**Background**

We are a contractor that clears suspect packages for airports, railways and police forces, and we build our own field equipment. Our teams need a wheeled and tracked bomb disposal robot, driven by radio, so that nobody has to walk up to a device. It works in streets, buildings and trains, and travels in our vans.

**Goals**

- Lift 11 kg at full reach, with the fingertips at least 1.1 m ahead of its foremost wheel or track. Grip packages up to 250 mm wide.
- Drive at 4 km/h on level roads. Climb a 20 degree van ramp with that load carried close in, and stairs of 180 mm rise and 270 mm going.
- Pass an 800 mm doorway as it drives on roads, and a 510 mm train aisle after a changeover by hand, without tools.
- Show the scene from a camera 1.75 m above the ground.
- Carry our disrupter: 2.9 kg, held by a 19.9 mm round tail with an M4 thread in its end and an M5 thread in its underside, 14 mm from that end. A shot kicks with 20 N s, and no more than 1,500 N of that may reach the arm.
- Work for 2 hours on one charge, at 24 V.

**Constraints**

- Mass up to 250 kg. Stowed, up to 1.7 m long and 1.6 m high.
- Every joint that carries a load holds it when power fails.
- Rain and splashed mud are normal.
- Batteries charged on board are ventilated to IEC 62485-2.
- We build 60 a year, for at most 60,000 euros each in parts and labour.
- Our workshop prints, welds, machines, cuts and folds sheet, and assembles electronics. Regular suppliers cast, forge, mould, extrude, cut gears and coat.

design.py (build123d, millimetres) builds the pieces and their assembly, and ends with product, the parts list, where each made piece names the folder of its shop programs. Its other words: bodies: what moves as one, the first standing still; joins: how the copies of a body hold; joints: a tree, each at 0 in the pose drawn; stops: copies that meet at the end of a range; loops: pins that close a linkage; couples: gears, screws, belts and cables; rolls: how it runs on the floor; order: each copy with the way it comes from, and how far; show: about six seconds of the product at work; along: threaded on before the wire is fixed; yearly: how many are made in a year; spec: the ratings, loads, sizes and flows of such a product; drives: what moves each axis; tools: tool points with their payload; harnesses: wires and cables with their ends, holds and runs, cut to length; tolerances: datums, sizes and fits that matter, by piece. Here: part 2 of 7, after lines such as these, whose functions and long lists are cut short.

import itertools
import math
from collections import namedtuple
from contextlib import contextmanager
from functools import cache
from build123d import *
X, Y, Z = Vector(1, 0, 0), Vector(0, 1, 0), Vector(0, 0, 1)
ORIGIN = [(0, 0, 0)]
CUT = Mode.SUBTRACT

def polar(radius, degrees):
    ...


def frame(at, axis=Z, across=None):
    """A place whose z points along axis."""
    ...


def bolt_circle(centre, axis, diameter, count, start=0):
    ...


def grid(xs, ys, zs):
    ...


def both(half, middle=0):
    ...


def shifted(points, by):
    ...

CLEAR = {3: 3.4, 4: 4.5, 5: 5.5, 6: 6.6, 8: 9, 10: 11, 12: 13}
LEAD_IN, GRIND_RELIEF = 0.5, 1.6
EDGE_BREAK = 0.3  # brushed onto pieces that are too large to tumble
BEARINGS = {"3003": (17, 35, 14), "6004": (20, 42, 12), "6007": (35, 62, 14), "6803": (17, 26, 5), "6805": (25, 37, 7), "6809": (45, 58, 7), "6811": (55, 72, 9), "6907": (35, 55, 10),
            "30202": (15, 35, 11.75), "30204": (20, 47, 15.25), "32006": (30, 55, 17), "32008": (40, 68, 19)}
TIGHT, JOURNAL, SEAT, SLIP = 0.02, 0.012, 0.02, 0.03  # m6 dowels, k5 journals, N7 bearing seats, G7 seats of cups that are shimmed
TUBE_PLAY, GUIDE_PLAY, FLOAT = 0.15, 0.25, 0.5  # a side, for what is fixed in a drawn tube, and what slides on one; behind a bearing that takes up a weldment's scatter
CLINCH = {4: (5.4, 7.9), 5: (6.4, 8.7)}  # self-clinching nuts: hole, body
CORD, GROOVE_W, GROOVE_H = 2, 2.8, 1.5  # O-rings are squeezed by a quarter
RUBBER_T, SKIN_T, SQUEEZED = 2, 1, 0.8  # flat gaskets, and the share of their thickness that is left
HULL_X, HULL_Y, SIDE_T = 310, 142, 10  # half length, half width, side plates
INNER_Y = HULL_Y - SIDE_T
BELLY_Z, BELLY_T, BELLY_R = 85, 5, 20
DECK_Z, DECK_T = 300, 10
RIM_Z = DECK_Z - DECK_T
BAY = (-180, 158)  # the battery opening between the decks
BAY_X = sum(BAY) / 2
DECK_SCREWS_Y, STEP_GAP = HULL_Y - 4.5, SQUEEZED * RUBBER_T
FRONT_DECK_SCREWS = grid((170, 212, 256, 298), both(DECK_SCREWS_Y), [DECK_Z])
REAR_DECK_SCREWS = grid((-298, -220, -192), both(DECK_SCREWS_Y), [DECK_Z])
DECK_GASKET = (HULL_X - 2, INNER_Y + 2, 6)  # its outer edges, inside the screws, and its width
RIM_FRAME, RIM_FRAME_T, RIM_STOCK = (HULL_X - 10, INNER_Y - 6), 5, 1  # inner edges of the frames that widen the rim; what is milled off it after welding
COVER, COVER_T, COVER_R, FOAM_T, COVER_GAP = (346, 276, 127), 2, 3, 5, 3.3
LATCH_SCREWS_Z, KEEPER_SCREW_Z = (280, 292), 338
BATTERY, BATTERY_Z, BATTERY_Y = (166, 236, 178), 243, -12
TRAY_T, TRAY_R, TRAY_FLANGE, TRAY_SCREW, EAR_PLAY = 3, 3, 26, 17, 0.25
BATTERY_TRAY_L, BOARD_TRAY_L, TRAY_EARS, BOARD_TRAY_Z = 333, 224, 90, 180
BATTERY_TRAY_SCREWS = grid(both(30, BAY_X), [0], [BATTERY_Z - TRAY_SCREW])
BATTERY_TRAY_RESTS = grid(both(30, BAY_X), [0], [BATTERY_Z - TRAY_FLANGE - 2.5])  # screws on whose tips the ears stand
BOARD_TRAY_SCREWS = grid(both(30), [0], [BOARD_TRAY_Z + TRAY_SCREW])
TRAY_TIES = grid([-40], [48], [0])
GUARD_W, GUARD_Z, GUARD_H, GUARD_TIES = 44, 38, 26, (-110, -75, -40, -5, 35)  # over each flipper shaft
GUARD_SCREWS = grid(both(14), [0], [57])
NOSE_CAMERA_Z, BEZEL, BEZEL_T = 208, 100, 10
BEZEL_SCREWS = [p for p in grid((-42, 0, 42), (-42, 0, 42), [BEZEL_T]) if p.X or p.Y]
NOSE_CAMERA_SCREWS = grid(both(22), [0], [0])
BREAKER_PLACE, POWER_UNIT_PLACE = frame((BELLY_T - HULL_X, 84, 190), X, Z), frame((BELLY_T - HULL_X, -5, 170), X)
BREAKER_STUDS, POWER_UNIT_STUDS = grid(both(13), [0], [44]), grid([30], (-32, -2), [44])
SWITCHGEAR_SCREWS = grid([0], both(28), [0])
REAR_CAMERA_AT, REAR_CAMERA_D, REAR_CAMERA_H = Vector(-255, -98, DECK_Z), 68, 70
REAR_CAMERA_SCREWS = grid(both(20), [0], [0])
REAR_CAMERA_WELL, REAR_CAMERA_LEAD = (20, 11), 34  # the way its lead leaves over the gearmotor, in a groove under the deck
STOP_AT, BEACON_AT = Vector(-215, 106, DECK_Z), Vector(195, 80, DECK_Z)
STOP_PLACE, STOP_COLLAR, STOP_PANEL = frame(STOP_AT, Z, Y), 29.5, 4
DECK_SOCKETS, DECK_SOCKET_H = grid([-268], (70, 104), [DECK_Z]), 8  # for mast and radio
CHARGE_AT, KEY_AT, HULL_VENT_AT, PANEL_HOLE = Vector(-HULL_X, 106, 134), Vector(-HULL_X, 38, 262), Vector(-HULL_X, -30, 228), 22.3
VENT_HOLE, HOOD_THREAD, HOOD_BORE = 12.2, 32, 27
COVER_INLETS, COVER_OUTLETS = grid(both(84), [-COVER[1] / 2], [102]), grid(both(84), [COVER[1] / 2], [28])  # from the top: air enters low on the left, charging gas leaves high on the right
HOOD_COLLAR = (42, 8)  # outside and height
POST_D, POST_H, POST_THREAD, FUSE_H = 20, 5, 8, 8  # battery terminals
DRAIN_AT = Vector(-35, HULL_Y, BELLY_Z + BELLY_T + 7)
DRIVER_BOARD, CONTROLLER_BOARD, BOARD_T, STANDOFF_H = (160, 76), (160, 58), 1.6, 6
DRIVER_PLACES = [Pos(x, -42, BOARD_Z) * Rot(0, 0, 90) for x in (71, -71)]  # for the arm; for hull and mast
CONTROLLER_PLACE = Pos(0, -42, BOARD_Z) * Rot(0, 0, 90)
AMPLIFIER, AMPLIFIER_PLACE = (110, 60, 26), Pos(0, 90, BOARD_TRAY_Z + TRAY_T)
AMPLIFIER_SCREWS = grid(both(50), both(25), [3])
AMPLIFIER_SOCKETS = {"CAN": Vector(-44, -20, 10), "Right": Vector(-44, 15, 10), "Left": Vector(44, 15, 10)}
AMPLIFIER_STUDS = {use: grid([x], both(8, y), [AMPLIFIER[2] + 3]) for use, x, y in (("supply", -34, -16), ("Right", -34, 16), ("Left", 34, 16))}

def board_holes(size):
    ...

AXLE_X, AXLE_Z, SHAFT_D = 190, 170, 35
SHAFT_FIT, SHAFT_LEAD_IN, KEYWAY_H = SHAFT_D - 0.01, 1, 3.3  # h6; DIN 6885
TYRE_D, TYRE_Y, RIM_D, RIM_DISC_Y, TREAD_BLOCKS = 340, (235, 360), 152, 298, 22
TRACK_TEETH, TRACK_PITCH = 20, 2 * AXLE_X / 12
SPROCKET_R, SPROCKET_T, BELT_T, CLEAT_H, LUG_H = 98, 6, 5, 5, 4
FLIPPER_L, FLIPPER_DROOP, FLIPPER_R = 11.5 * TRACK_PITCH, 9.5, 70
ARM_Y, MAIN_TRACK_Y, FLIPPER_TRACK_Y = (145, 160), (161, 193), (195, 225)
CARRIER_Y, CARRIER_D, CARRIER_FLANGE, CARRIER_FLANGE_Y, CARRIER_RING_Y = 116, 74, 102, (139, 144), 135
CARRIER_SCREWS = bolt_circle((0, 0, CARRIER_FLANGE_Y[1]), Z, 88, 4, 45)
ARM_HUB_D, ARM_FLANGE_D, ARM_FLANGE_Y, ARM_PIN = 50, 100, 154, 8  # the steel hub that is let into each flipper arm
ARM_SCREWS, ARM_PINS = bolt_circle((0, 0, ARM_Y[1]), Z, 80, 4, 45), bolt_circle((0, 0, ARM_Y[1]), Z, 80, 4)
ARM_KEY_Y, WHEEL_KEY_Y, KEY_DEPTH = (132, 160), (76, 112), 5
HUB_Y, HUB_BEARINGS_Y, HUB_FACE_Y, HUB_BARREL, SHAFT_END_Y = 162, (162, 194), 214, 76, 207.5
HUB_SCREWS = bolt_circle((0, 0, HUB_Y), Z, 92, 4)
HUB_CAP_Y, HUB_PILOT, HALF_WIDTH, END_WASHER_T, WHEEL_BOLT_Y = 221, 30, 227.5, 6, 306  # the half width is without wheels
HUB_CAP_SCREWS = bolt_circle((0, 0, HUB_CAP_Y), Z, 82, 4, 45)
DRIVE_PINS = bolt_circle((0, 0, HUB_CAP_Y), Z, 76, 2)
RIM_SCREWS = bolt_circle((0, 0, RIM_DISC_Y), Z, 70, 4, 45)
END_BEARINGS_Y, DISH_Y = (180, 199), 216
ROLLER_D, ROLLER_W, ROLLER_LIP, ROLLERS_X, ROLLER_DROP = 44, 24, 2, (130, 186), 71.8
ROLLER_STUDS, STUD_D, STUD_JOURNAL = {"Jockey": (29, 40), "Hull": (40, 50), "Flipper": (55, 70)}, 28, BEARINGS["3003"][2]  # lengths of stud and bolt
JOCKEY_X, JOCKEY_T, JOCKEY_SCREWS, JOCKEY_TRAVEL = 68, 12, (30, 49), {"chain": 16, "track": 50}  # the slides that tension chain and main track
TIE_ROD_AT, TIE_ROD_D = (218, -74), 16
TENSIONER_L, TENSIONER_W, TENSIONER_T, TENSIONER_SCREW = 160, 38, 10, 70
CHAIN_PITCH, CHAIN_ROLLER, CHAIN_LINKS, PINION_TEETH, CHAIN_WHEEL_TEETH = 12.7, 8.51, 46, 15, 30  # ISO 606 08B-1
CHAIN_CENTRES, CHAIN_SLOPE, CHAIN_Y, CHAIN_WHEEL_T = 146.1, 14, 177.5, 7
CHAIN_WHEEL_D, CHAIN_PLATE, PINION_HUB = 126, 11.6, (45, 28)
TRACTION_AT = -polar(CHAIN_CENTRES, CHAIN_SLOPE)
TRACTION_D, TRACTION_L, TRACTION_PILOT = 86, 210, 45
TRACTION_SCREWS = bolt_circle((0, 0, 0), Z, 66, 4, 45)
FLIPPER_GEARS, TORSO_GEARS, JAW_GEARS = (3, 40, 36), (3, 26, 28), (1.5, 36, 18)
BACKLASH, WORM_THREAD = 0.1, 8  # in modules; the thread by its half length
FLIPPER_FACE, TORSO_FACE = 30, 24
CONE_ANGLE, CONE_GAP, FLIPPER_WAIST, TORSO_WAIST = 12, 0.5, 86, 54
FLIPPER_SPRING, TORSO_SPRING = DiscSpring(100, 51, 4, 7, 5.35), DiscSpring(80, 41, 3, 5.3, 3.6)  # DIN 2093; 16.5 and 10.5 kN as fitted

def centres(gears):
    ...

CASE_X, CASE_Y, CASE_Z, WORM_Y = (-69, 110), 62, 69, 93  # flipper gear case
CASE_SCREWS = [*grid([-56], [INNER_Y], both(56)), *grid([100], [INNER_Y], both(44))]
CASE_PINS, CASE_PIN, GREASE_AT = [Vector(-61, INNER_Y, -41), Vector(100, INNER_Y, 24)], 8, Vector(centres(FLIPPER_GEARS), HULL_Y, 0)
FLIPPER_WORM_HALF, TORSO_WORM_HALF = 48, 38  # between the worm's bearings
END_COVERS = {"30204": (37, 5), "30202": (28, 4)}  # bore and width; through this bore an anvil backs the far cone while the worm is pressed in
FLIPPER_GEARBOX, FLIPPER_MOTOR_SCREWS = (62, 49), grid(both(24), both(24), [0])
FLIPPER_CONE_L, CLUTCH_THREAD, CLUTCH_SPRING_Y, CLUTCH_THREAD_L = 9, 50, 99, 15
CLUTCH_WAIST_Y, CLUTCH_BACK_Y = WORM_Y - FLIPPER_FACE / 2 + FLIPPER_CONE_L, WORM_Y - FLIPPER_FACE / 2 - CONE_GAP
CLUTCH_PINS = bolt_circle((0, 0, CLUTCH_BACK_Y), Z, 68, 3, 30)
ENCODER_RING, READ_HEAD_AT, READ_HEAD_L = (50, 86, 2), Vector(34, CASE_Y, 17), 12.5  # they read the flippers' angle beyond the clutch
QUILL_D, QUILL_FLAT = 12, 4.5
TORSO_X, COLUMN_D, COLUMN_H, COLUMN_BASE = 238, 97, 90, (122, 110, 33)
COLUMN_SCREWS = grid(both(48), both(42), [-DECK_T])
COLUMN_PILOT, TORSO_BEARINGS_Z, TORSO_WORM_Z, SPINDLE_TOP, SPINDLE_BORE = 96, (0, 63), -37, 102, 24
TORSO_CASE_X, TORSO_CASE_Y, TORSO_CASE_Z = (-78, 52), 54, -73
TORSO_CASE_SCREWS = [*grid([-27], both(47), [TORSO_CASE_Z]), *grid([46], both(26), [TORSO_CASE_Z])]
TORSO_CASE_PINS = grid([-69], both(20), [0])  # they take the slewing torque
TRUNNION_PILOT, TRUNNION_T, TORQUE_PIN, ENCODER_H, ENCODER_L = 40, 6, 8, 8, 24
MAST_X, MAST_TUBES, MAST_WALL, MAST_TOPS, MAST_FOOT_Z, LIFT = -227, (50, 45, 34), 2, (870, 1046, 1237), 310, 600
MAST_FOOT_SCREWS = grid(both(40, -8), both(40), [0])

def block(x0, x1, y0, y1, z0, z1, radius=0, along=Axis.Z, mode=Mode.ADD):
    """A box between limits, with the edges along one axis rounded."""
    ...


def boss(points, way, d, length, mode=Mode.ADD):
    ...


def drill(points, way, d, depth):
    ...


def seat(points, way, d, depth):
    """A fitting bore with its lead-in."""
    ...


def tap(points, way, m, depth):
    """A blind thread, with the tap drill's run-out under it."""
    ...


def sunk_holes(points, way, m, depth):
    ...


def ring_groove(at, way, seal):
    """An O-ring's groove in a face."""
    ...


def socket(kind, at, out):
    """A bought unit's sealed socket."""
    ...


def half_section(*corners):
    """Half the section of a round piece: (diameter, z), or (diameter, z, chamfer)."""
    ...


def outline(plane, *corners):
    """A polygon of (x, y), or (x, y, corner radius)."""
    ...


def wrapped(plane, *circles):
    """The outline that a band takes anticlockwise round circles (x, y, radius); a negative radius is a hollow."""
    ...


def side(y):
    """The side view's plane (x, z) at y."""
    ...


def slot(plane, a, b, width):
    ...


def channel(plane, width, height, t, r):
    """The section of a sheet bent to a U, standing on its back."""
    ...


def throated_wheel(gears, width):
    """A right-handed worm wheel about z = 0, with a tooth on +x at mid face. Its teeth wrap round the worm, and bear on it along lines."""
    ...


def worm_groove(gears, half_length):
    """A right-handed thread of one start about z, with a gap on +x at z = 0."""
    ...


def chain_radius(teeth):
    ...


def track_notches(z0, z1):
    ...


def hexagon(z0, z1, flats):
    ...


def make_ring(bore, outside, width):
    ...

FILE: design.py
# ======== Hull ========

def jockey_places(hand):
    """A roller lies on the chain's upper run, and one under the main track's; x points along its slide."""
    slope = CHAIN_SLOPE + CHAIN_LEAN
    start = Vector(AXLE_X, AXLE_Z) + TRACTION_AT + polar(chain_radius(PINION_TEETH) + (CHAIN_PLATE + ROLLER_D) / 2 + 0.1, slope + 90)
    chain_z = round(start.Y + (JOCKEY_X - start.X) * math.tan(math.radians(slope)), 1)
    return {"chain": frame((hand * JOCKEY_X, hand * HULL_Y, chain_z), Y * hand, Z), "track": frame((-hand * JOCKEY_X, hand * HULL_Y, AXLE_Z + ROLLER_DROP), Y * hand, -Z)}


def hull_side(hand):
    """The left (1) or right (-1) side plate. The left carries the front flipper's gear case and drives the front hub."""
    face, inward = hand * HULL_Y, Y * -hand
    motor = frame((hand * (AXLE_X + TRACTION_AT.X), face, AXLE_Z + TRACTION_AT.Y), inward)
    corner = BELLY_R + BELLY_T
    with BuildPart() as plate:
        extrude(outline(side(face), (-HULL_X, RIM_Z), (-HULL_X, BELLY_Z, corner), (HULL_X, BELLY_Z, corner), (HULL_X, RIM_Z),
                        (BAY[1] - STEP_GAP, RIM_Z), (BAY[1] - STEP_GAP, DECK_Z), (BAY[0] + STEP_GAP, DECK_Z), (BAY[0] + STEP_GAP, RIM_Z)), SIDE_T, inward)
        for axle in grid(both(AXLE_X), [face], [AXLE_Z]):
            drill([axle], inward, CARRIER_FLANGE + 1, HULL_Y - CARRIER_FLANGE_Y[0])
            seat([axle + inward * (HULL_Y - CARRIER_FLANGE_Y[0])], inward, CARRIER_D, SIDE_T)
            drill([axle + Vector(p.X, 0, p.Y) for p in CARRIER_SCREWS], inward, 5, SIDE_T)
        drill([motor.position], inward, TRACTION_PILOT, SIDE_T)
        sunk_holes([(motor * Pos(p)).position for p in TRACTION_SCREWS], inward, 6, SIDE_T)
        sunk_holes([(hand * (AXLE_X + p.X), face, AXLE_Z + p.Z) for p in CASE_SCREWS], inward, 8, SIDE_T)
        drill([(hand * (AXLE_X + p.X), face, AXLE_Z + p.Z) for p in CASE_PINS], inward, CASE_PIN - TIGHT, SIDE_T)
        drill([(hand * (AXLE_X + GREASE_AT.X), face, AXLE_Z), (hand * DRAIN_AT.X, face, DRAIN_AT.Z)], inward, 12, SIDE_T)
        drill(shifted(BATTERY_TRAY_RESTS, Y * face), inward, 5, SIDE_T)
        drill(shifted(BATTERY_TRAY_SCREWS + BOARD_TRAY_SCREWS, Y * face), inward, CLEAR[5], SIDE_T)
        drill(shifted(GUARD_SCREWS, Vector(-hand * AXLE_X, face, AXLE_Z)), inward, 5, SIDE_T)
        drill(grid([0], [face], LATCH_SCREWS_Z), inward, 4, SIDE_T)
        drill([(0, face, AXLE_Z - ROLLER_DROP)], inward, 10, SIDE_T)
        drill([(place * Pos(x, 0, 0)).position for place in jockey_places(hand).values() for x in JOCKEY_SCREWS], inward, 8, SIDE_T)
        tap([p - Z * DECK_T for p in FRONT_DECK_SCREWS + REAR_DECK_SCREWS if p.Y * hand > 0], -Z, 5, 12)
    return plate.part


def make_left_hull_side():
    return hull_side(1)


def make_right_hull_side():
    return hull_side(-1)


NOSE = frame((HULL_X, 0, NOSE_CAMERA_Z), X)


def make_belly():
    with BuildPart() as belly:
        extrude(channel(Plane((0, INNER_Y, BELLY_Z), X, -Y), 2 * HULL_X, RIM_Z - BELLY_Z, BELLY_T, BELLY_R), 2 * INNER_Y, -Y)
        drill([NOSE.position], -X, 58, BELLY_T)
        drill([(NOSE * Pos(p.X, p.Y, 0)).position for p in BEZEL_SCREWS], -X, 4, BELLY_T)
        for place in (BREAKER_PLACE, POWER_UNIT_PLACE):
            drill([(place * Pos(p)).position for p in SWITCHGEAR_SCREWS], -X, CLEAR[5], BELLY_T)
        drill([BREAKER_PLACE.position], -X, 32, BELLY_T)
        drill([CHARGE_AT, KEY_AT], X, PANEL_HOLE, BELLY_T)
        drill([HULL_VENT_AT], X, VENT_HOLE, BELLY_T)
    return belly.part


def u_strip(z, edge, *sides):
    """A U round one end of the hull, from an edge of the battery bay; its outer and inner side, each by end, half width and corner radius."""
    way = math.copysign(1, edge)
    outer, inner = ([(edge, -y), (way * x, -y, r), (way * x, y, r), (edge, y)] for x, y, r in sides)
    return outline(Plane.XY.offset(z), *outer, *inner[::-1])


def rim_frame(edge):
    """Welded in all round, it carries the whole width of a deck's gasket."""
    with BuildPart() as strip:
        extrude(u_strip(RIM_Z - RIM_FRAME_T, edge, (HULL_X - BELLY_T, INNER_Y, 0), (*RIM_FRAME, 3)), RIM_FRAME_T, Z)
    return strip.part


def make_front_rim_frame():
    return rim_frame(BAY[1])


def make_rear_rim_frame():
    return rim_frame(BAY[0])


def deck_seam(edge):
    """The floor of the groove in which a deck's foam gasket is squeezed by a third."""
    end, half, width = DECK_GASKET
    return u_strip(RIM_Z + COVER_GAP, edge, (end, half, 3), (end - width, half - width, 1))


def deck_gasket(edge):
    with BuildPart() as gasket:
        extrude(deck_seam(edge), FOAM_T, -Z)
    return gasket.part


def make_front_deck_gasket():
    return deck_gasket(BAY[1])


def make_rear_deck_gasket():
    return deck_gasket(BAY[0])


@cache
def make_step_gasket():
    """It closes the gap between a deck's edge and the raised middle of a hull side."""
    with BuildPart() as gasket:
        block(*both(SIDE_T / 2), *both(DECK_T / 2), 0, RUBBER_T)
    return gasket.part


def make_front_deck():
    torso = Vector(TORSO_X, 0, DECK_Z)
    with BuildPart() as deck:
        block(BAY[1], HULL_X, *both(HULL_Y), RIM_Z, DECK_Z, 2)
        extrude(deck_seam(BAY[1]), COVER_GAP, -Z, mode=CUT)
        seat([torso], -Z, COLUMN_PILOT, DECK_T)
        drill(FRONT_DECK_SCREWS, -Z, CLEAR[5], DECK_T)
        sunk_holes(shifted(COLUMN_SCREWS, torso), Z, 10, DECK_T)
        drill(shifted(TORSO_CASE_SCREWS, torso - Z * TORSO_CASE_Z), -Z, 5, DECK_T)
        drill(shifted(TORSO_CASE_PINS, torso), -Z, TORQUE_PIN - TIGHT, DECK_T)
        drill([BEACON_AT], -Z, 12, DECK_T)
    return deck.part


def make_rear_deck():
    with BuildPart() as deck:
        block(-HULL_X, BAY[0], *both(HULL_Y), RIM_Z, DECK_Z, 2)
        extrude(deck_seam(BAY[0]), COVER_GAP, -Z, mode=CUT)
        drill(REAR_DECK_SCREWS, -Z, CLEAR[5], DECK_T)
        drill(shifted(MAST_FOOT_SCREWS, Vector(MAST_X, 0, DECK_Z)), -Z, 8, DECK_T)
        drill([STOP_AT], -Z, PANEL_HOLE, DECK_T)
        drill([STOP_AT - Z * STOP_PANEL], -Z, 38, DECK_T)
        drill(DECK_SOCKETS, -Z, 20, DECK_T)
        for reach, depth in ((17, DECK_T), (36, 6)):
            ends = [tuple(REAR_CAMERA_AT + polar(r, REAR_CAMERA_LEAD))[:2] for r in (-7, reach)]
            extrude(slot(Plane.XY.offset(RIM_Z), *ends, 8), depth, Z, mode=CUT)
        sunk_holes(shifted(REAR_CAMERA_SCREWS, REAR_CAMERA_AT - Z * DECK_T), Z, 4, DECK_T)
    return deck.part


def tray(length, cut_outs):
    """A shelf whose two ears are screwed to the hull's sides."""
    flat = INNER_Y - TRAY_T - TRAY_R
    extrude(channel(Plane.YZ.offset(-TRAY_EARS / 2), 2 * (INNER_Y - EAR_PLAY), TRAY_FLANGE, TRAY_T, TRAY_R), TRAY_EARS, X)
    block(*both(length / 2), *both(flat - 3), 0, TRAY_T, 4)
    for limits in cut_outs:
        block(*limits, 0, TRAY_T, 4, mode=CUT)
    drill(grid(both(30), [-INNER_Y], [TRAY_SCREW]), Y, CLINCH[5][0], 2 * INNER_Y)


def make_battery_tray():
    with BuildPart() as shelf:
        tray(BATTERY_TRAY_L, [(-180, -50, -140, -102), (50, 180, -140, -102)])
    return shelf.part


def make_battery_stop():
    """It keeps the batteries' posts off the hull's side."""
    with BuildPart() as bar:
        block(*both(TRAY_EARS / 2), 0, 14, 0, 10, 2)
    return bar.part


BOARD_POSTS = [(place * Pos(p)).position - Z * STANDOFF_H
               for place, size in ((DRIVER_PLACES[0], DRIVER_BOARD), (DRIVER_PLACES[1], DRIVER_BOARD), (CONTROLLER_PLACE, CONTROLLER_BOARD)) for p in board_holes(size)]


def tie_slots(points):
    for p in points:
        for y in both(5, p.Y):
            extrude(slot(Plane.XY, (p.X - 3, y), (p.X + 3, y), 4), TRAY_T, Z, mode=CUT)


@cache
def make_shaft_guard():
    """It carries the cables over a flipper shaft."""
    middle = (CASE_Y - INNER_Y) / 2
    with BuildPart() as guard:
        extrude(channel(Plane((-GUARD_W / 2, middle, 0), Y, X), CASE_Y + INNER_Y - 0.2, GUARD_H, TRAY_T, TRAY_R), GUARD_W, X)
        tie_slots(grid([0], GUARD_TIES, [0]))
        drill(shifted(GUARD_SCREWS, Vector(0, CASE_Y, -GUARD_Z)), -Y, CLEAR[5], 2 * INNER_Y)
    return guard.part


def make_board_tray():
    with BuildPart() as shelf:
        tray(BOARD_TRAY_L, [(-130, -84, 84, 140), (84, 130, 84, 140)])
        tie_slots(TRAY_TIES)
        drill([(p.X, p.Y, 0) for p in BOARD_POSTS], Z, 3, TRAY_T)
        drill([(p.X, p.Y + AMPLIFIER_PLACE.position.Y, 0) for p in AMPLIFIER_SCREWS], Z, CLINCH[4][0], TRAY_T)
    return shelf.part


def folded_box(length, width, height, brushed=False):
    """An open box folded from one sheet. Its corners are welded shut and dressed, but drawn as folded"""
    bend, corner = COVER_T + COVER_R, COVER_T + 0.3
    block(*both(length / 2 - bend), *both(width / 2 - bend), 0, COVER_T)
    for across, along, turn in ((length, width, 0), (width, length, 90)):
        outer, inner, root, fold = across / 2, across / 2 - COVER_T, across / 2 - bend, along - 2 * bend
        with BuildPart(mode=Mode.PRIVATE) as wall:
            extrude(channel(side(fold / 2), across, height, COVER_T, COVER_R), fold, -Y)
            split(bisect_by=Plane.YZ.offset(root))
            block(inner, outer, *both(along / 2 - corner), bend + COVER_T, height)
            if brushed:
                uncut = [edge for axis, size in ((Axis.X, COVER_T), (Axis.Y, fold)) for edge in wall.edges().filter_by(axis) if math.isclose(edge.length, size)]
                chamfer([edge for edge in wall.edges().filter_by_position(Axis.X, root + EDGE_BREAK, across) if edge not in uncut], EDGE_BREAK)
        with PolarLocations(0, 2, turn):
            add(wall.part)


COVER_PLACE = frame((BAY_X, 0, DECK_Z + COVER_GAP + COVER[2]), -Z)


def make_battery_cover(brushed=True):
    with BuildPart() as cover:
        folded_box(*COVER, brushed)
        drill(grid(both(5, -BAY_X), [-HULL_Y], [COVER_PLACE.position.Z - KEEPER_SCREW_Z]), Y, CLINCH[4][0], 2 * HULL_Y)
        drill(COVER_INLETS, Y, HOOD_THREAD + 0.3, COVER_T)
        drill(COVER_OUTLETS, -Y, HOOD_THREAD + 0.3, COVER_T)
    return cover.part


def make_cover_gasket():
    with BuildPart() as gasket:
        block(*both(COVER[0] / 2 + 2), *both(COVER[1] / 2 + 2), 0, FOAM_T, 3)
        block(*both(COVER[0] / 2 - 4), *both(COVER[1] / 2 - 5), 0, FOAM_T, 1, mode=CUT)
    return gasket.part


@cache
def make_latch():
    """A toggle latch on the hull's side: x along the hull, y up, z outward."""
    with BuildPart() as latch:
        block(-10, 10, 273, 299, 0, 2, 2)
        block(-10, 10, 298, 318, 1, 10, 2, Axis.Y)
        block(-10, 10, 316, 329, 2, 5, 3)
        block(-7, 7, 319, 326, 2, 5, mode=CUT)
        drill(grid([0], LATCH_SCREWS_Z, [0]), Z, CLEAR[4], 2)
    return latch.part


@cache
def make_latch_keeper():
    back = COVER[1] / 2 - HULL_Y
    with BuildPart() as keeper:
        block(-10, 10, 323, KEEPER_SCREW_Z + 6, back, back + 2, 2)
        block(-6, 6, 323, 326, back, 7)
        block(-6, 6, 323, 328, 5, 7)
        drill(grid(both(5), [KEEPER_SCREW_Z], [back]), Z, CLEAR[4], 2)
    return keeper.part


def make_camera_bezel():
    with BuildPart() as bezel:
        block(*both(BEZEL / 2), *both(BEZEL / 2), 0, BEZEL_T, 10)
        block(*both(28), *both(28), 4, BEZEL_T, 9, mode=CUT)
        chamfer(bezel.faces().sort_by(Axis.Z)[-1].inner_wires()[0].edges(), 5)
        drill(ORIGIN, Z, 26, BEZEL_T)
        ring_groove((0, 0, 0), Z, "bezel")
        drill(NOSE_CAMERA_SCREWS, Z, CLEAR[4], 4)
        sunk_holes(BEZEL_SCREWS, -Z, 4, BEZEL_T)
    return bezel.part


def make_nose_camera():
    with BuildPart() as camera:
        revolve(half_section((0, -36), (30, -36, 2), (30, -6), (36, -6), (36, 0), (25.8, 0), (25.8, 8), (20, 8), (18, 5), (0, 6.5)))
        extrude(slot(Plane.XY, (-20, 0), (20, 0), 14), 6, -Z)
        drill(NOSE_CAMERA_SCREWS, -Z, 4, 6)
        ring_groove((0, 0, 0), -Z, "nose camera")
    return camera.part


def make_rear_camera():
    with BuildPart() as camera:
        revolve(half_section((0, 0), (56, 0), (56, 12, 3), (26, 16), (26, REAR_CAMERA_H), (0, REAR_CAMERA_H)))
        with Locations((0, 0, REAR_CAMERA_H)):
            Sphere(REAR_CAMERA_D / 2, rotation=(0, 0, 90))
        boss([(0, 0, REAR_CAMERA_H + 4)], X, 40, 62)
        drill([(-REAR_CAMERA_D / 2, 0, REAR_CAMERA_H)], X, 30, 7)
        drill(REAR_CAMERA_SCREWS, Z, 4, 9)
        drill(ORIGIN, Z, *REAR_CAMERA_WELL)
        ring_groove((0, 0, 0), Z, "rear camera")
    return camera.part


def make_beacon():
    with BuildPart() as beacon:
        revolve(outline(Plane.XZ, (0, -8), (6, -8), (6, 0), (23, 0), (23, 44, 18), (0, 44)))
    return beacon.part


def make_stop_button():
    with BuildPart() as body:
        boss(ORIGIN, Z, STOP_COLLAR, 11)
        fillet(body.edges().group_by(Axis.Z)[-1], 1.2)
        boss(ORIGIN, -Z, 22, 13)
        drill([(0, 0, 11)], -Z, 18.34, 6)
    return body.part


def make_stop_button_head():
    with BuildPart() as head:
        revolve(outline(Plane.XZ, (0, 10.2), (9.02, 10.2), (9.02, 20), (20, 20, 1.5), (20, 39, 9.5), (0, 39)))
    return head.part


def make_stop_button_nut():
    with BuildPart() as nut:
        boss([(0, 0, -2)], -Z, 29, 6)
        drill(bolt_circle((0, 0, -2), Z, 29, 12), -Z, 2.9, 6)
        drill(ORIGIN, -Z, 22, 8)
    return nut.part


STOP_BLOCKS = {"stop": -9.9, "tool stop": 9.9}  # one opens the contactor's coil, the other the tool's supply
STOP_TERMINALS = {use: grid([x], both(19), [-39]) for use, x in STOP_BLOCKS.items()}


def make_stop_button_contacts():
    with BuildPart() as contacts:
        block(*both(STOP_COLLAR / 2), *both(STOP_COLLAR / 2), -19, -13, 2)
        for use, x in STOP_BLOCKS.items():
            block(*both(4.85, x), *both(19), -47, -19)
            with Locations(*STOP_TERMINALS[use]):
                Box(4.5, 12, 4.5, mode=CUT)
            drill(grid([x], both(14), [-47]), Z, 6.5, 3)
            boss(grid([x], both(14), [-46]), Z, 5.5, 2.4)
    return contacts.part


@cache
def make_panel_nut(m):
    with BuildPart() as nut:
        hexagon(0, 5, m + 5)
        drill(ORIGIN, Z, m, 5)
    return nut.part


@cache
def make_vent():
    with BuildPart() as vent:
        revolve(half_section((6, -10), (12, -10, LEAD_IN), (12, 0), (16, 0), (16, 7, 1), (0, 7), (0, 5), (6, 5)))
        hexagon(0, 3, 17)
        for way in (X, Y):
            drill([Z * 4.2 - way * 8], way, 1.5, 16)
    return vent.part


@cache
def make_vent_hood():
    """Its mouth, on +y, looks at the ground. The gauze in it is left off"""
    with BuildPart() as hood:
        revolve(half_section((HOOD_BORE, -9), (HOOD_THREAD, -9, LEAD_IN), (HOOD_THREAD, 0), (40, 0), (40, 25, 2), (0, 25), (0, 23), (HOOD_BORE, 23)))
        block(*both(HOOD_BORE / 2), 0, 20, 3, 23, mode=CUT)
    return hood.part


@cache
def make_vent_collar():
    """Threaded M32 x 1.5, it keeps an outlet's hood off the batteries."""
    outside, height = HOOD_COLLAR
    with BuildPart() as collar:
        revolve(half_section((HOOD_THREAD, 0), (outside, 0), (outside, height, LEAD_IN), (HOOD_THREAD, height, LEAD_IN)))
    return collar.part


@cache
def make_deck_socket():
    with BuildPart() as body:
        revolve(half_section((0, -DECK_T), (20, -DECK_T, LEAD_IN), (20, 0), (18, 0), (18, DECK_SOCKET_H, LEAD_IN), (0, DECK_SOCKET_H)))
        hexagon(0, 4, 24)
        socket("push-pull", Z * DECK_SOCKET_H, Z)
    return body.part


def make_charging_socket():
    """Drawn with its cap screwed on."""
    with BuildPart() as body:
        revolve(half_section((0, -16), (22, -16, LEAD_IN), (22, 0), (29, 0), (29, 3), (24, 3), (24, 5), (28, 5), (28, 20, 2), (0, 20)))
        drill(bolt_circle((0, 0, 5), Z, 29, 12), Z, 3, 15)
    return body.part


def make_key_switch():
    """Drawn with its key out."""
    with BuildPart() as body:
        revolve(half_section((0, -28), (19, -28), (19, -14), (22, -14), (22, 0), (28, 0), (28, 4, 1.5), (16, 4), (16, 6, LEAD_IN), (0, 6)))
        block(*both(1), *both(4), -6, 6, mode=CUT)
    return body.part


BATTERY_POSTS = grid(both(50), [BATTERY[1] / 2 + POST_H], [BATTERY[2] - 30])  # the faces of plus and minus


@cache
def make_battery():
    with BuildPart() as battery:
        block(*both(BATTERY[0] / 2), *both(BATTERY[1] / 2), 0, BATTERY[2], 6)
        boss(BATTERY_POSTS, -Y, POST_D, POST_H)
        drill(BATTERY_POSTS, -Y, 6, POST_THREAD)
    return battery.part


@cache
def make_terminal_fuse():
    with BuildPart() as fuse:
        revolve(half_section((0, 1 - POST_THREAD), (6, 1 - POST_THREAD, LEAD_IN), (6, 0), (POST_D, 0), (POST_D, FUSE_H), (6, FUSE_H), (6, 2), (0, 2)))
    return fuse.part


@cache
def make_terminal_boot():
    """Its collar grips the post under z = 0, and its skirt, on +y, hangs over the lug's barrel."""
    half = POST_D / 2
    with BuildPart() as boot:
        extrude(outline(Plane.XY.offset(-4), (-half - 2, 24), (-half - 2, -half - 2, half), (half + 2, -half - 2, half), (half + 2, 24)), 18, Z)
        fillet(boot.edges().group_by(Axis.Z)[-1], 2)
        block(*both(half), -half, 34, 0, 12, half - 2, mode=CUT)
        block(*both(half), half + 1.5, 24, -4, 0, mode=CUT)
        drill(ORIGIN, -Z, POST_D - 0.4, 4)
    return boot.part


def make_battery_strap():
    low, high, half = BATTERY_Z - TRAY_T, BATTERY_Z + BATTERY[2], BATTERY_TRAY_L / 2
    with BuildPart() as strap:
        block(*both(half + 1.5), *both(19), low - 1.5, high + 1.5, 1.4, Axis.Y)
        block(*both(half), *both(19), low, high, mode=CUT)
        block(*both(20), *both(23), high, high + 5, 2)
    return strap.part


def make_main_breaker():
    with BuildPart() as breaker:
        block(*both(24), *both(36), 0, 10, 5)
        block(*both(24), *both(21), 0, 40, 5)
        boss(BREAKER_STUDS, -Z, 14, 4)
        drill(SWITCHGEAR_SCREWS, Z, 5, 10)
        ring_groove((0, 0, 0), Z, "breaker")
        boss(ORIGIN, -Z, 30, 8)
        block(*both(4), *both(14), -18, -8, 3)
    return breaker.part


def make_power_unit():
    with BuildPart() as box:
        block(*both(48), *both(45), 0, 40, 6)
        boss(POWER_UNIT_STUDS, -Z, 14, 4)
        for y in (-27, -9, 9, 27):
            block(-38, -14, *both(4, y), 40, 48, 1)  # fuses
        drill(SWITCHGEAR_SCREWS, Z, 5, 10)
    return box.part


def make_traction_amplifier():
    length, width, height = AMPLIFIER
    with BuildPart() as amplifier:
        block(*both(length / 2), *both(width / 2), 0, 3, 3)
        block(*both(length / 2 - 11), *both(width / 2), 0, height, 3)
        boss(sum(AMPLIFIER_STUDS.values(), []), -Z, 11, 3)
        with Locations(*AMPLIFIER_SOCKETS.values()):
            Box(12, 10.2, 7.2, mode=CUT)  # Micro-Fit
        drill(AMPLIFIER_SCREWS, -Z, CLEAR[4], 3)
    return amplifier.part


def bare_board(size):
    with BuildPart() as board:
        block(*both(size[0] / 2), *both(size[1] / 2), 0, BOARD_T)
        drill(board_holes(size), Z, 3.2, BOARD_T)
    return board.part


@cache
def make_driver_board():
    return bare_board(DRIVER_BOARD)


def make_controller_board():
    return bare_board(CONTROLLER_BOARD)


# ======== Flipper drive ========

@cache
def make_flipper_gear_case():
    worm = Vector(centres(FLIPPER_GEARS), WORM_Y, CASE_Z)
    _, cup, cup_width = BEARINGS["30204"]
    with BuildPart() as case:
        block(*CASE_X, CASE_Y, INNER_Y, *both(CASE_Z), 6, Axis.Y)
        drill([(0, INNER_Y, 0)], -Y, 130, INNER_Y - CASE_Y - 12)
        seat([(0, CASE_Y, 0)], Y, 62, 8)
        drill([(0, CASE_Y, 0)], Y, 50, 12)
        seat([worm], -Z, cup + SLIP, CASE_Z + FLIPPER_WORM_HALF)
        drill([worm], -Z, cup - SEAT, CASE_Z + FLIPPER_WORM_HALF + cup_width)
        seat([worm - Z * 2 * CASE_Z], Z, END_COVERS["30204"][0], CASE_Z - FLIPPER_WORM_HALF)
        tap(shifted(FLIPPER_MOTOR_SCREWS, worm), -Z, 6, 16)
        drill([READ_HEAD_AT], Y, 10, 12)
        tap(CASE_SCREWS, -Y, 8, 12)
        drill(CASE_PINS, -Y, CASE_PIN - 0.2, 13)
        drill(CASE_PINS, -Y, CASE_PIN - TIGHT, 11)
        drill([GREASE_AT], -Y, 8, HULL_Y - WORM_Y)
        drill(shifted(GUARD_SCREWS, Y * CASE_Y), Y, 5, 12)
    return case.part


def worm(gears, bearing, half, face):
    """A worm between two bearings, with a flatted end that enters the gearmotor beyond face."""
    module, _, d = gears
    journal, width = BEARINGS[bearing][0] + JOURNAL, BEARINGS[bearing][2]
    tip, neck, quill, thread = d + 2 * module, d - 2.5 * module - 0.5, QUILL_D - 0.03, WORM_THREAD * module
    with BuildPart() as shaft:
        revolve(half_section((0, -half - width), (journal, -half - width, LEAD_IN), (journal, -half), (neck, -half), (neck, -thread), (tip, -thread), (tip, thread), (neck, thread),
                             (neck, half), (journal, half), (journal, half + width + 1, LEAD_IN), (quill, half + width + 1), (quill, face + 28, LEAD_IN), (0, face + 28)))
        worm_groove(gears, thread)
        block(QUILL_FLAT, QUILL_D, *both(QUILL_D), face, face + 28, mode=CUT)
    return shaft.part


@cache
def make_flipper_worm():
    return worm(FLIPPER_GEARS, "30204", FLIPPER_WORM_HALF, CASE_Z)


def make_torso_worm():
    return worm(TORSO_GEARS, "30202", TORSO_WORM_HALF, TORSO_CASE_Y)


def cone_d(waist, distance):
    """A clutch cone's diameter, so far from the waist of its wheel's bore."""
    return waist + 2 * distance * math.tan(math.radians(CONE_ANGLE))


def clutch_wheel(gears, face, waist, length, recess=0):
    """A bronze wheel bored to two cones of one length, from its lower face on; what is left of its width is recessed for the spring."""
    low, mouth = -face / 2, cone_d(waist, length)
    with BuildPart() as wheel:
        add(throated_wheel(gears, face))
        revolve(half_section((0, low), (mouth, low), (waist, low + length), (mouth, low + 2 * length), (0, low + 2 * length)), mode=CUT)
        if recess:
            drill([(0, 0, low + 2 * length)], Z, recess, face)
    return wheel.part


@cache
def make_flipper_worm_wheel():
    return clutch_wheel(FLIPPER_GEARS, FLIPPER_FACE, FLIPPER_WAIST, FLIPPER_CONE_L, FLIPPER_SPRING.outside + 2)


def make_torso_worm_wheel():
    return clutch_wheel(TORSO_GEARS, TORSO_FACE, TORSO_WAIST, TORSO_FACE / 2)

@cache
def make_clutch_hub():
    """The fixed cone, and the barrel for loose cone, spring and nut."""
    start, barrel, tip, thread = WHEEL_KEY_Y[0], CLUTCH_THREAD - 0.05, CLUTCH_WAIST_Y - CONE_GAP, CARRIER_Y - CLUTCH_THREAD_L
    with BuildPart() as hub:
        revolve(half_section((SHAFT_D, start, LEAD_IN), (barrel, start, LEAD_IN), (barrel, CLUTCH_BACK_Y), (cone_d(FLIPPER_WAIST, FLIPPER_CONE_L + CONE_GAP), CLUTCH_BACK_Y),
                             (cone_d(FLIPPER_WAIST, CONE_GAP), tip), (barrel, tip), (barrel, thread - 3), (CLUTCH_THREAD - 2.4, thread - 3), (CLUTCH_THREAD - 2.4, thread),
                             (CLUTCH_THREAD, thread), (CLUTCH_THREAD, CARRIER_Y, 1), (SHAFT_D, CARRIER_Y, LEAD_IN)))
        block(*both(SHAFT_D / 2 + KEYWAY_H), *both(5), start, CARRIER_Y, mode=CUT)  # two DIN 6885 keyways
        drill(CLUTCH_PINS, Z, TORQUE_PIN - TIGHT, FLIPPER_CONE_L)
    return hub.part


@cache
def make_flipper_clutch_cone():
    """It slides on the hub's three pins."""
    tip, flange = CLUTCH_WAIST_Y + CONE_GAP, CLUTCH_WAIST_Y + FLIPPER_CONE_L + CONE_GAP
    with BuildPart() as cone:
        revolve(half_section((CLUTCH_THREAD, tip, LEAD_IN), (cone_d(FLIPPER_WAIST, CONE_GAP), tip), (cone_d(FLIPPER_WAIST, FLIPPER_CONE_L + CONE_GAP), flange),
                             (FLIPPER_SPRING.outside, flange), (FLIPPER_SPRING.outside, CLUTCH_SPRING_Y), (CLUTCH_THREAD, CLUTCH_SPRING_Y, LEAD_IN)))
        drill(CLUTCH_PINS, Z, TORQUE_PIN + 0.2, FLIPPER_FACE)
    return cone.part


@cache
def make_read_head():
    with BuildPart() as sensor:
        boss(ORIGIN, -Z, 10, READ_HEAD_L)
        hexagon(0, ENCODER_H, 14)
    return sensor.part


def keyways(d, width, start, end):
    """Two DIN 6885 keyways, opposite each other in a shaft on z."""
    for way in (-1, 1):
        extrude(slot(Plane.YZ.offset(way * (d / 2 - KEY_DEPTH)), (0, start), (0, end), width), KEY_DEPTH + 1, X * way, mode=CUT)


@cache
def make_flipper_shaft():
    with BuildPart() as shaft:
        revolve(half_section((0, -SHAFT_END_Y), (SHAFT_FIT, -SHAFT_END_Y, SHAFT_LEAD_IN), (SHAFT_FIT, SHAFT_END_Y, SHAFT_LEAD_IN), (0, SHAFT_END_Y)))
        keyways(SHAFT_D, 10, *WHEEL_KEY_Y)
        for way in (-1, 1):
            tap([(0, 0, way * SHAFT_END_Y)], Z * -way, 10, 24)
            keyways(SHAFT_D, 10, *(way * y for y in ARM_KEY_Y))
    return shaft.part


def spacer(bore, outside, length):
    with BuildPart() as sleeve:
        revolve(half_section((bore + 0.1, 0, LEAD_IN), (outside, 0, LEAD_IN), (outside, length, LEAD_IN), (bore + 0.1, length, LEAD_IN)))
    return sleeve.part


@cache
def make_shaft_spacer():
    return spacer(SHAFT_D, 45, (CARRIER_Y + WHEEL_KEY_Y[0]) / 2)


@cache
def make_flipper_hub():
    """It is clamped between two bearings' inner rings, and the hull's seal runs on its barrel."""
    back = CARRIER_Y + BEARINGS["6007"][2]
    with BuildPart() as hub:
        revolve(half_section((SHAFT_D, back, LEAD_IN), (ARM_HUB_D, back, 2), (ARM_HUB_D, ARM_Y[0]), (ARM_FLANGE_D, ARM_Y[0], LEAD_IN), (ARM_FLANGE_D, ARM_FLANGE_Y, LEAD_IN),
                             (54, ARM_FLANGE_Y), (54, ARM_Y[1], LEAD_IN), (45, ARM_Y[1]), (45, HUB_Y), (SHAFT_D, HUB_Y, LEAD_IN)))
        block(*both(SHAFT_D / 2 + KEYWAY_H), *both(5), back, HUB_Y, mode=CUT)  # two DIN 6885 keyways
        drill(ARM_SCREWS, -Z, 6, ARM_Y[1] - ARM_Y[0])
        drill(ARM_PINS, -Z, ARM_PIN - TIGHT, ARM_Y[1] - ARM_Y[0])
    return hub.part


@cache
def make_hub_spacer():
    return spacer(SHAFT_D, 45, HUB_BEARINGS_Y[1] - HUB_BEARINGS_Y[0] - 14)


@cache
def make_shaft_end_washer():
    with BuildPart() as washer:
        boss(ORIGIN, Z, 43, END_WASHER_T)
        sunk_holes([(0, 0, END_WASHER_T)], -Z, 10, END_WASHER_T)
    return washer.part


@cache
def make_bearing_carrier():
    body, (back, front) = CARRIER_D - 0.04, CARRIER_FLANGE_Y
    with BuildPart() as carrier:
        revolve(half_section((62 - SEAT, CARRIER_Y, LEAD_IN), (body, CARRIER_Y, 1), (body, back), (CARRIER_FLANGE, back), (CARRIER_FLANGE, front, LEAD_IN), (62, front, LEAD_IN),
                             (62, front - 9), (55, front - 9), (55, CARRIER_Y + 14 + FLOAT), (62 - SEAT, CARRIER_Y + 14 + FLOAT)))
        add(Pos(0, 0, CARRIER_RING_Y - GROOVE_W / 2) * make_ring(CARRIER_D - 2 * GROOVE_H, CARRIER_D, GROOVE_W), mode=CUT)
        sunk_holes(CARRIER_SCREWS, -Z, 5, front - back)
    return carrier.part


# ======== Tracks and wheels ========

def flipper_arm(hand):
    """The arm on the left (1) or right (-1) of a flipper pair, seen from the hull."""
    thick, inward = ARM_Y[1] - ARM_Y[0], Z * hand
    outer, inner = (Z * (thick / 2) + inward * (way * thick / 2) for way in (-1, 1))
    with BuildPart() as arm:
        extrude(wrapped(Plane.XY, (0, 0, FLIPPER_R), (ROLLERS_X[0], -46, 40), (TIE_ROD_AT[0], -46, 40), (FLIPPER_L, 0, FLIPPER_R - 6)), thick, Z)
        drill([inner], -inward, ARM_FLANGE_D + 1, ARM_FLANGE_Y - ARM_Y[0])
        drill([inner], -inward, 55, thick)
        sunk_holes(shifted(ARM_SCREWS, outer - Z * ARM_Y[1]), inward, 6, thick)
        drill(shifted(ARM_PINS, outer - Z * ARM_Y[1]), inward, ARM_PIN - TIGHT, thick)
        extrude(slot(Plane.XY, (FLIPPER_L - 5, 0), (FLIPPER_L + 3, 0), 20.4), thick, Z, mode=CUT)
        extrude(slot(Plane.XY, (FLIPPER_L - TENSIONER_SCREW - 5, 0), (FLIPPER_L - TENSIONER_SCREW + 3, 0), CLEAR[10]), thick, Z, mode=CUT)
        drill(grid(ROLLERS_X, [-ROLLER_DROP], [0]), Z, 10, thick)
        drill([TIE_ROD_AT], Z, CLEAR[8], thick)
    return arm.part


@cache
def make_left_flipper_arm():
    return flipper_arm(1)


@cache
def make_right_flipper_arm():
    return flipper_arm(-1)


@cache
def make_tensioner():
    with BuildPart() as bar:
        extrude(slot(Plane.XY, (-TENSIONER_L, 0), (0, 0), TENSIONER_W), TENSIONER_T, Z)
        fillet(bar.edges().group_by(Axis.Z)[-1], 5)
        sunk_holes([(0, 0, TENSIONER_T)], -Z, 10, TENSIONER_T)
        drill([(-TENSIONER_SCREW, 0, 0)], Z, 10, TENSIONER_T)
    return bar.part


@cache
def make_stub_axle():
    foot, first, last = ARM_Y[1], END_BEARINGS_Y[0], END_BEARINGS_Y[1] + 12
    with BuildPart() as axle:
        revolve(half_section((0, ARM_Y[0] + 1), (20, ARM_Y[0] + 1, LEAD_IN), (20, foot), (38, foot), (38, first - 2, 1), (26, first - 2), (26, first), (20 + JOURNAL, first),
                             (20 + JOURNAL, last), (19, last), (19, last + 1.3), (20 + JOURNAL, last + 1.3), (20 + JOURNAL, last + 4, LEAD_IN), (0, last + 4)))
        tap([(0, 0, ARM_Y[0] + 1)], Z, 10, 22)
    return axle.part


def guide_groove():
    """The corners of the groove for the flipper track's guide rib, going outward."""
    a, b = both(4.5, sum(FLIPPER_TRACK_Y) / 2)
    return [(2 * SPROCKET_R, a), (2 * (SPROCKET_R - LUG_H - 1), a), (2 * (SPROCKET_R - LUG_H - 1), b), (2 * SPROCKET_R, b)]


@cache
def make_end_wheel():
    (first, second), (inner, outer) = END_BEARINGS_Y, (FLIPPER_TRACK_Y[0] - 1, FLIPPER_TRACK_Y[1] + 0.5)
    bore = BEARINGS["6004"][1] - SEAT
    with BuildPart() as wheel:
        revolve(half_section((bore, first, LEAD_IN), (60, first, 1), (60, inner), (2 * SPROCKET_R, inner), *guide_groove(), (2 * SPROCKET_R, outer), (202, outer), (202, HALF_WIDTH, LEAD_IN),
                             (188, HALF_WIDTH), (176, DISH_Y + 4), (60, DISH_Y), (bore, DISH_Y, LEAD_IN), (bore, second), (36, second), (36, first + 12), (bore, first + 12)))
        track_notches(inner, outer)
    return wheel.part


@cache
def make_end_wheel_cap():
    with BuildPart() as cap:
        revolve(half_section((0, 1), (32, 1), (32, -4.5), (42.06, -4.5, LEAD_IN), (42.06, 0), (52, 0), (52, 2), (26, 5), (0, 5)))
        revolve(outline(Plane.XZ, (0, 2), (10, 2), (10, HALF_WIDTH - DISH_Y, 6), (0, HALF_WIDTH - DISH_Y)))
    return cap.part


@cache
def make_track_roller():
    """Its lip, on the stud's side, keeps it on the bearing and grit off the bearing's seal."""
    bore, mouth, end = BEARINGS["3003"][1] - SEAT, BEARINGS["3003"][1] + 1, ROLLER_LIP + STUD_JOURNAL
    with BuildPart() as roller:
        revolve(half_section((STUD_D + 2, 0), (ROLLER_D, 0, 1), (ROLLER_D, ROLLER_W, 1), (mouth, ROLLER_W), (mouth, end + 1), (bore, end), (bore, ROLLER_LIP), (STUD_D + 2, ROLLER_LIP)))
    return roller.part


@cache
def make_chain_roller():
    """Its ridge runs on the chain's rollers, between the link plates."""
    bore, end, rim = BEARINGS["3003"][1] - SEAT, ROLLER_LIP + STUD_JOURNAL + 1, ROLLER_D - 4
    a, b = both(CHAIN_WHEEL_T / 2, CHAIN_Y - HULL_Y - JOCKEY_T - ROLLER_STUDS["Jockey"][0] + STUD_JOURNAL + ROLLER_LIP)
    with BuildPart() as roller:
        revolve(half_section((STUD_D + 2, 0), (rim, 0, LEAD_IN), (rim, a), (ROLLER_D, a, LEAD_IN), (ROLLER_D, b, LEAD_IN), (rim, b), (rim, end, LEAD_IN), (bore, end, LEAD_IN),
                             (bore, ROLLER_LIP), (STUD_D + 2, ROLLER_LIP)))
    return roller.part


def roller_stud(kind):
    """Its wide foot takes the bending, so that the bolt only pulls; the bolt's flange clamps the bearing's inner ring."""
    length, journal = ROLLER_STUDS[kind][0], BEARINGS["3003"][0] - TIGHT
    shoulder, end = length - STUD_JOURNAL, length - FLOAT
    with BuildPart() as stud:
        revolve(half_section((10.5, 0), (STUD_D, 0, LEAD_IN), (STUD_D, shoulder - 1, LEAD_IN), (22.5, shoulder - 1), (22.5, shoulder), (journal, shoulder), (journal, end, LEAD_IN), (10.5, end)))
    return stud.part


@cache
def make_jockey_roller_stud():
    return roller_stud("Jockey")


@cache
def make_hull_roller_stud():
    return roller_stud("Hull")


@cache
def make_flipper_roller_stud():
    return roller_stud("Flipper")


def jockey_slide(use):
    first, last = JOCKEY_SCREWS[0], JOCKEY_SCREWS[1] + JOCKEY_TRAVEL[use]
    with BuildPart() as slide:
        extrude(slot(Plane.XY, (0, 0), (last, 0), STUD_D), JOCKEY_T, Z)
        extrude(slot(Plane.XY, (first, 0), (last, 0), CLEAR[8]), JOCKEY_T, Z, mode=CUT)
        drill(ORIGIN, Z, 10, JOCKEY_T)
    return slide.part


@cache
def make_jockey_slide():
    return jockey_slide("chain")


@cache
def make_track_jockey_slide():
    """Its travel takes up 15 mm of the main track, a hundredth of its length."""
    return jockey_slide("track")


@cache
def make_tie_rod():
    with BuildPart() as rod:
        boss([(0, 0, -ARM_Y[0])], Z, TIE_ROD_D, 2 * ARM_Y[0])
        for way in (-1, 1):
            tap([(0, 0, way * ARM_Y[0])], Z * -way, 8, 17)
    return rod.part


@cache
def make_track_hub():
    (first, second), shoulder, inner, outer = HUB_BEARINGS_Y, CHAIN_Y + CHAIN_WHEEL_T / 2, MAIN_TRACK_Y[1] - SPROCKET_T, FLIPPER_TRACK_Y[1]
    barrel, bore = HUB_BARREL - 0.14, BEARINGS["6007"][1] - SEAT
    with BuildPart() as hub:
        revolve(half_section((bore, first, LEAD_IN), (barrel, first, 1), (barrel, shoulder), (104, shoulder), (104, inner), (2 * SPROCKET_R, inner), *guide_groove(), (2 * SPROCKET_R, outer),
                             (170, outer), (160, HUB_FACE_Y), (bore, HUB_FACE_Y, LEAD_IN), (bore, second), (55, second), (55, first + 14), (bore, first + 14)))
        track_notches(inner, outer)
        tap(shifted(HUB_SCREWS, Z * (shoulder - HUB_Y)), Z, 6, 13)
        tap(shifted(HUB_CAP_SCREWS, Z * (HUB_FACE_Y - HUB_CAP_Y)), -Z, 6, 11)
    return hub.part


def inner_sprocket(top):
    with BuildPart() as sprocket:
        revolve(half_section((HUB_BARREL, HUB_Y), (2 * SPROCKET_R, HUB_Y), (2 * SPROCKET_R, HUB_Y + SPROCKET_T), (104, HUB_Y + SPROCKET_T), (104, top), (HUB_BARREL, top, LEAD_IN)))
        track_notches(HUB_Y, HUB_Y + SPROCKET_T)
        sunk_holes(HUB_SCREWS, Z, 6, top - HUB_Y)
    return sprocket.part


@cache
def make_drive_inner_sprocket():
    return inner_sprocket(CHAIN_Y - CHAIN_WHEEL_T / 2)


@cache
def make_idle_inner_sprocket():
    return inner_sprocket(CHAIN_Y + CHAIN_WHEEL_T / 2)


@cache
def make_hub_cap():
    with BuildPart() as cap:
        revolve(half_section((50, HUB_FACE_Y - 4), (61.92, HUB_FACE_Y - 4, LEAD_IN), (61.92, HUB_FACE_Y), (100, HUB_FACE_Y), (100, HUB_CAP_Y, LEAD_IN), (HUB_PILOT - 0.04, HUB_CAP_Y),
                             (HUB_PILOT - 0.04, HALF_WIDTH, 1), (12, HALF_WIDTH), (12, HALF_WIDTH - 12), (50, HALF_WIDTH - 12)))
        sunk_holes(HUB_CAP_SCREWS, -Z, 6, HUB_CAP_Y - HUB_FACE_Y)
        drill(DRIVE_PINS, -Z, 10.2, HUB_CAP_Y - HUB_FACE_Y)
    return cap.part


@cache
def make_wheel_adapter():
    with BuildPart() as adapter:
        revolve(half_section((HUB_PILOT, HUB_CAP_Y, 1), (98, HUB_CAP_Y, 1), (98, RIM_DISC_Y, 1), (39.9, RIM_DISC_Y), (39.9, WHEEL_BOLT_Y, 1), (CLEAR[12], WHEEL_BOLT_Y),
                             (CLEAR[12], HALF_WIDTH + 1), (HUB_PILOT, HALF_WIDTH + 1)))
        drill(DRIVE_PINS, Z, 9.8, 16)
        drill(DRIVE_PINS, Z, 10 - TIGHT, 14)
        tap(RIM_SCREWS, -Z, 8, 15)
    return adapter.part


@cache
def make_wheel_rim():
    a, b = TYRE_Y[0] + 10, TYRE_Y[1] - 10
    with BuildPart() as rim:
        revolve(half_section((40, RIM_DISC_Y), (RIM_D - 8, RIM_DISC_Y), (RIM_D - 6, a, 3), (RIM_D + 16, a, 1), (RIM_D + 16, a + 4), (RIM_D, a + 4), (RIM_D, b - 4), (RIM_D + 16, b - 4),
                             (RIM_D + 16, b, 1), (RIM_D - 4, b, 3), (RIM_D - 14, RIM_DISC_Y + 4, 8), (40, RIM_DISC_Y + 4)))
        drill(RIM_SCREWS, Z, CLEAR[8], 4)
        boss([(56, 0, RIM_DISC_Y)], Z, 8, 30)  # valve
    return rim.part


@cache
def make_tyre():
    middle, half, radius, seat_r = sum(TYRE_Y) / 2, (TYRE_Y[1] - TYRE_Y[0]) / 2, TYRE_D / 2, RIM_D / 2

    def carcass(*one):
        return outline(Plane.XZ, *[(c[0], middle - c[1], *c[2:]) for c in one], *[(c[0], middle + c[1], *c[2:]) for c in one[::-1]])

    knobs = []
    for k in range(2 * TREAD_BLOCKS):
        tread = Plane(origin=(0, 0, middle), x_dir=Z * (-1) ** k, z_dir=polar(1, (k + 0.5) * 180 / TREAD_BLOCKS)).offset(radius - 28)
        for corners in (((2, -14), (16, -19), (26, -8), (26, 14), (15, 7), (2, 12)), ((33, -17), (70, -14), (70, 14), (44, 14), (44, 5), (33, 5))):
            knobs.append(Solid.extrude(outline(tread, *corners).face(), tread.z_dir * 30))
    with BuildPart() as tyre:
        add(knobs)
        revolve(carcass((radius - 40, half - 1.5), (radius - 16, half - 2.5), (radius - 5, half - 10), (radius, half - 24)), mode=Mode.INTERSECT)
        revolve(carcass((seat_r - 1.6, half - 14), (seat_r + 8, half - 14), (seat_r + 9, half - 8), (seat_r + 38, half + 1, 60), (radius - 7, half - 8, 22)))
    return tyre.part


def track(length, width, rib, phase):
    """A cleated belt round two sprockets on x, with drive lugs and a guide rib inside; phase: where its first lug stands, in degrees."""
    pitches, half = length / TRACK_PITCH, TRACK_TEETH / 2
    places = []
    for k in range(round(2 * pitches) + TRACK_TEETH):
        s = (k - phase * TRACK_TEETH / 360) % (2 * pitches + TRACK_TEETH)
        second, s = divmod(s, pitches + half)
        place = Pos(min(s, pitches) * TRACK_PITCH, 0) * Rot(0, 0, 90 - max(s - pitches, 0) * 360 / TRACK_TEETH)
        places.append(Pos(length, 0) * Rot(0, 0, 180) * place if second else place)
    with BuildPart() as belt:
        with BuildSketch():
            add(slot(Plane.XY, (0, 0), (length, 0), 2 * (SPROCKET_R + BELT_T)))
            add(slot(Plane.XY, (0, 0), (length, 0), 2 * SPROCKET_R), mode=CUT)
            with Locations(*[p * Pos(SPROCKET_R + BELT_T + CLEAT_H / 2 - 1, 0) for p in places]):
                Rectangle(CLEAT_H + 2, 16)
            with Locations(*[p * Pos(SPROCKET_R, 0) for p in places]):
                Circle(LUG_H)
        extrude(amount=width / 2, both=True)
        with BuildSketch():
            add(slot(Plane.XY, (0, 0), (length, 0), 2 * SPROCKET_R + 2))
            add(slot(Plane.XY, (0, 0), (length, 0), 2 * (SPROCKET_R - LUG_H - 0.1)), mode=CUT)
        extrude(amount=rib / 2, both=True)
    return belt.part


@cache
def make_main_track():
    return track(2 * AXLE_X, 2 * (MAIN_TRACK_Y[1] - CHAIN_Y), 17, 0)


@cache
def make_flipper_track():
    return track(FLIPPER_L, FLIPPER_TRACK_Y[1] - FLIPPER_TRACK_Y[0], 8, FLIPPER_DROOP)


@cache
def make_traction_motor():
    with BuildPart() as motor:
        revolve(half_section((0, -TRACTION_L), (TRACTION_D - 8, -TRACTION_L, 3), (TRACTION_D - 8, 40 - TRACTION_L), (TRACTION_D, 40 - TRACTION_L), (TRACTION_D, -72), (TRACTION_D - 3, -70),
                             (TRACTION_D, -68), (TRACTION_D, 0, 1), (TRACTION_PILOT - 0.04, 0), (TRACTION_PILOT - 0.04, 8, LEAD_IN), (20.1, 8), (20.1, -10), (40.1, -10), (40.1, -30), (0, -30)))
        drill(TRACTION_SCREWS, -Z, 6, 14)
        ring_groove((0, 0, 0), -Z, "traction motor")
    return motor.part
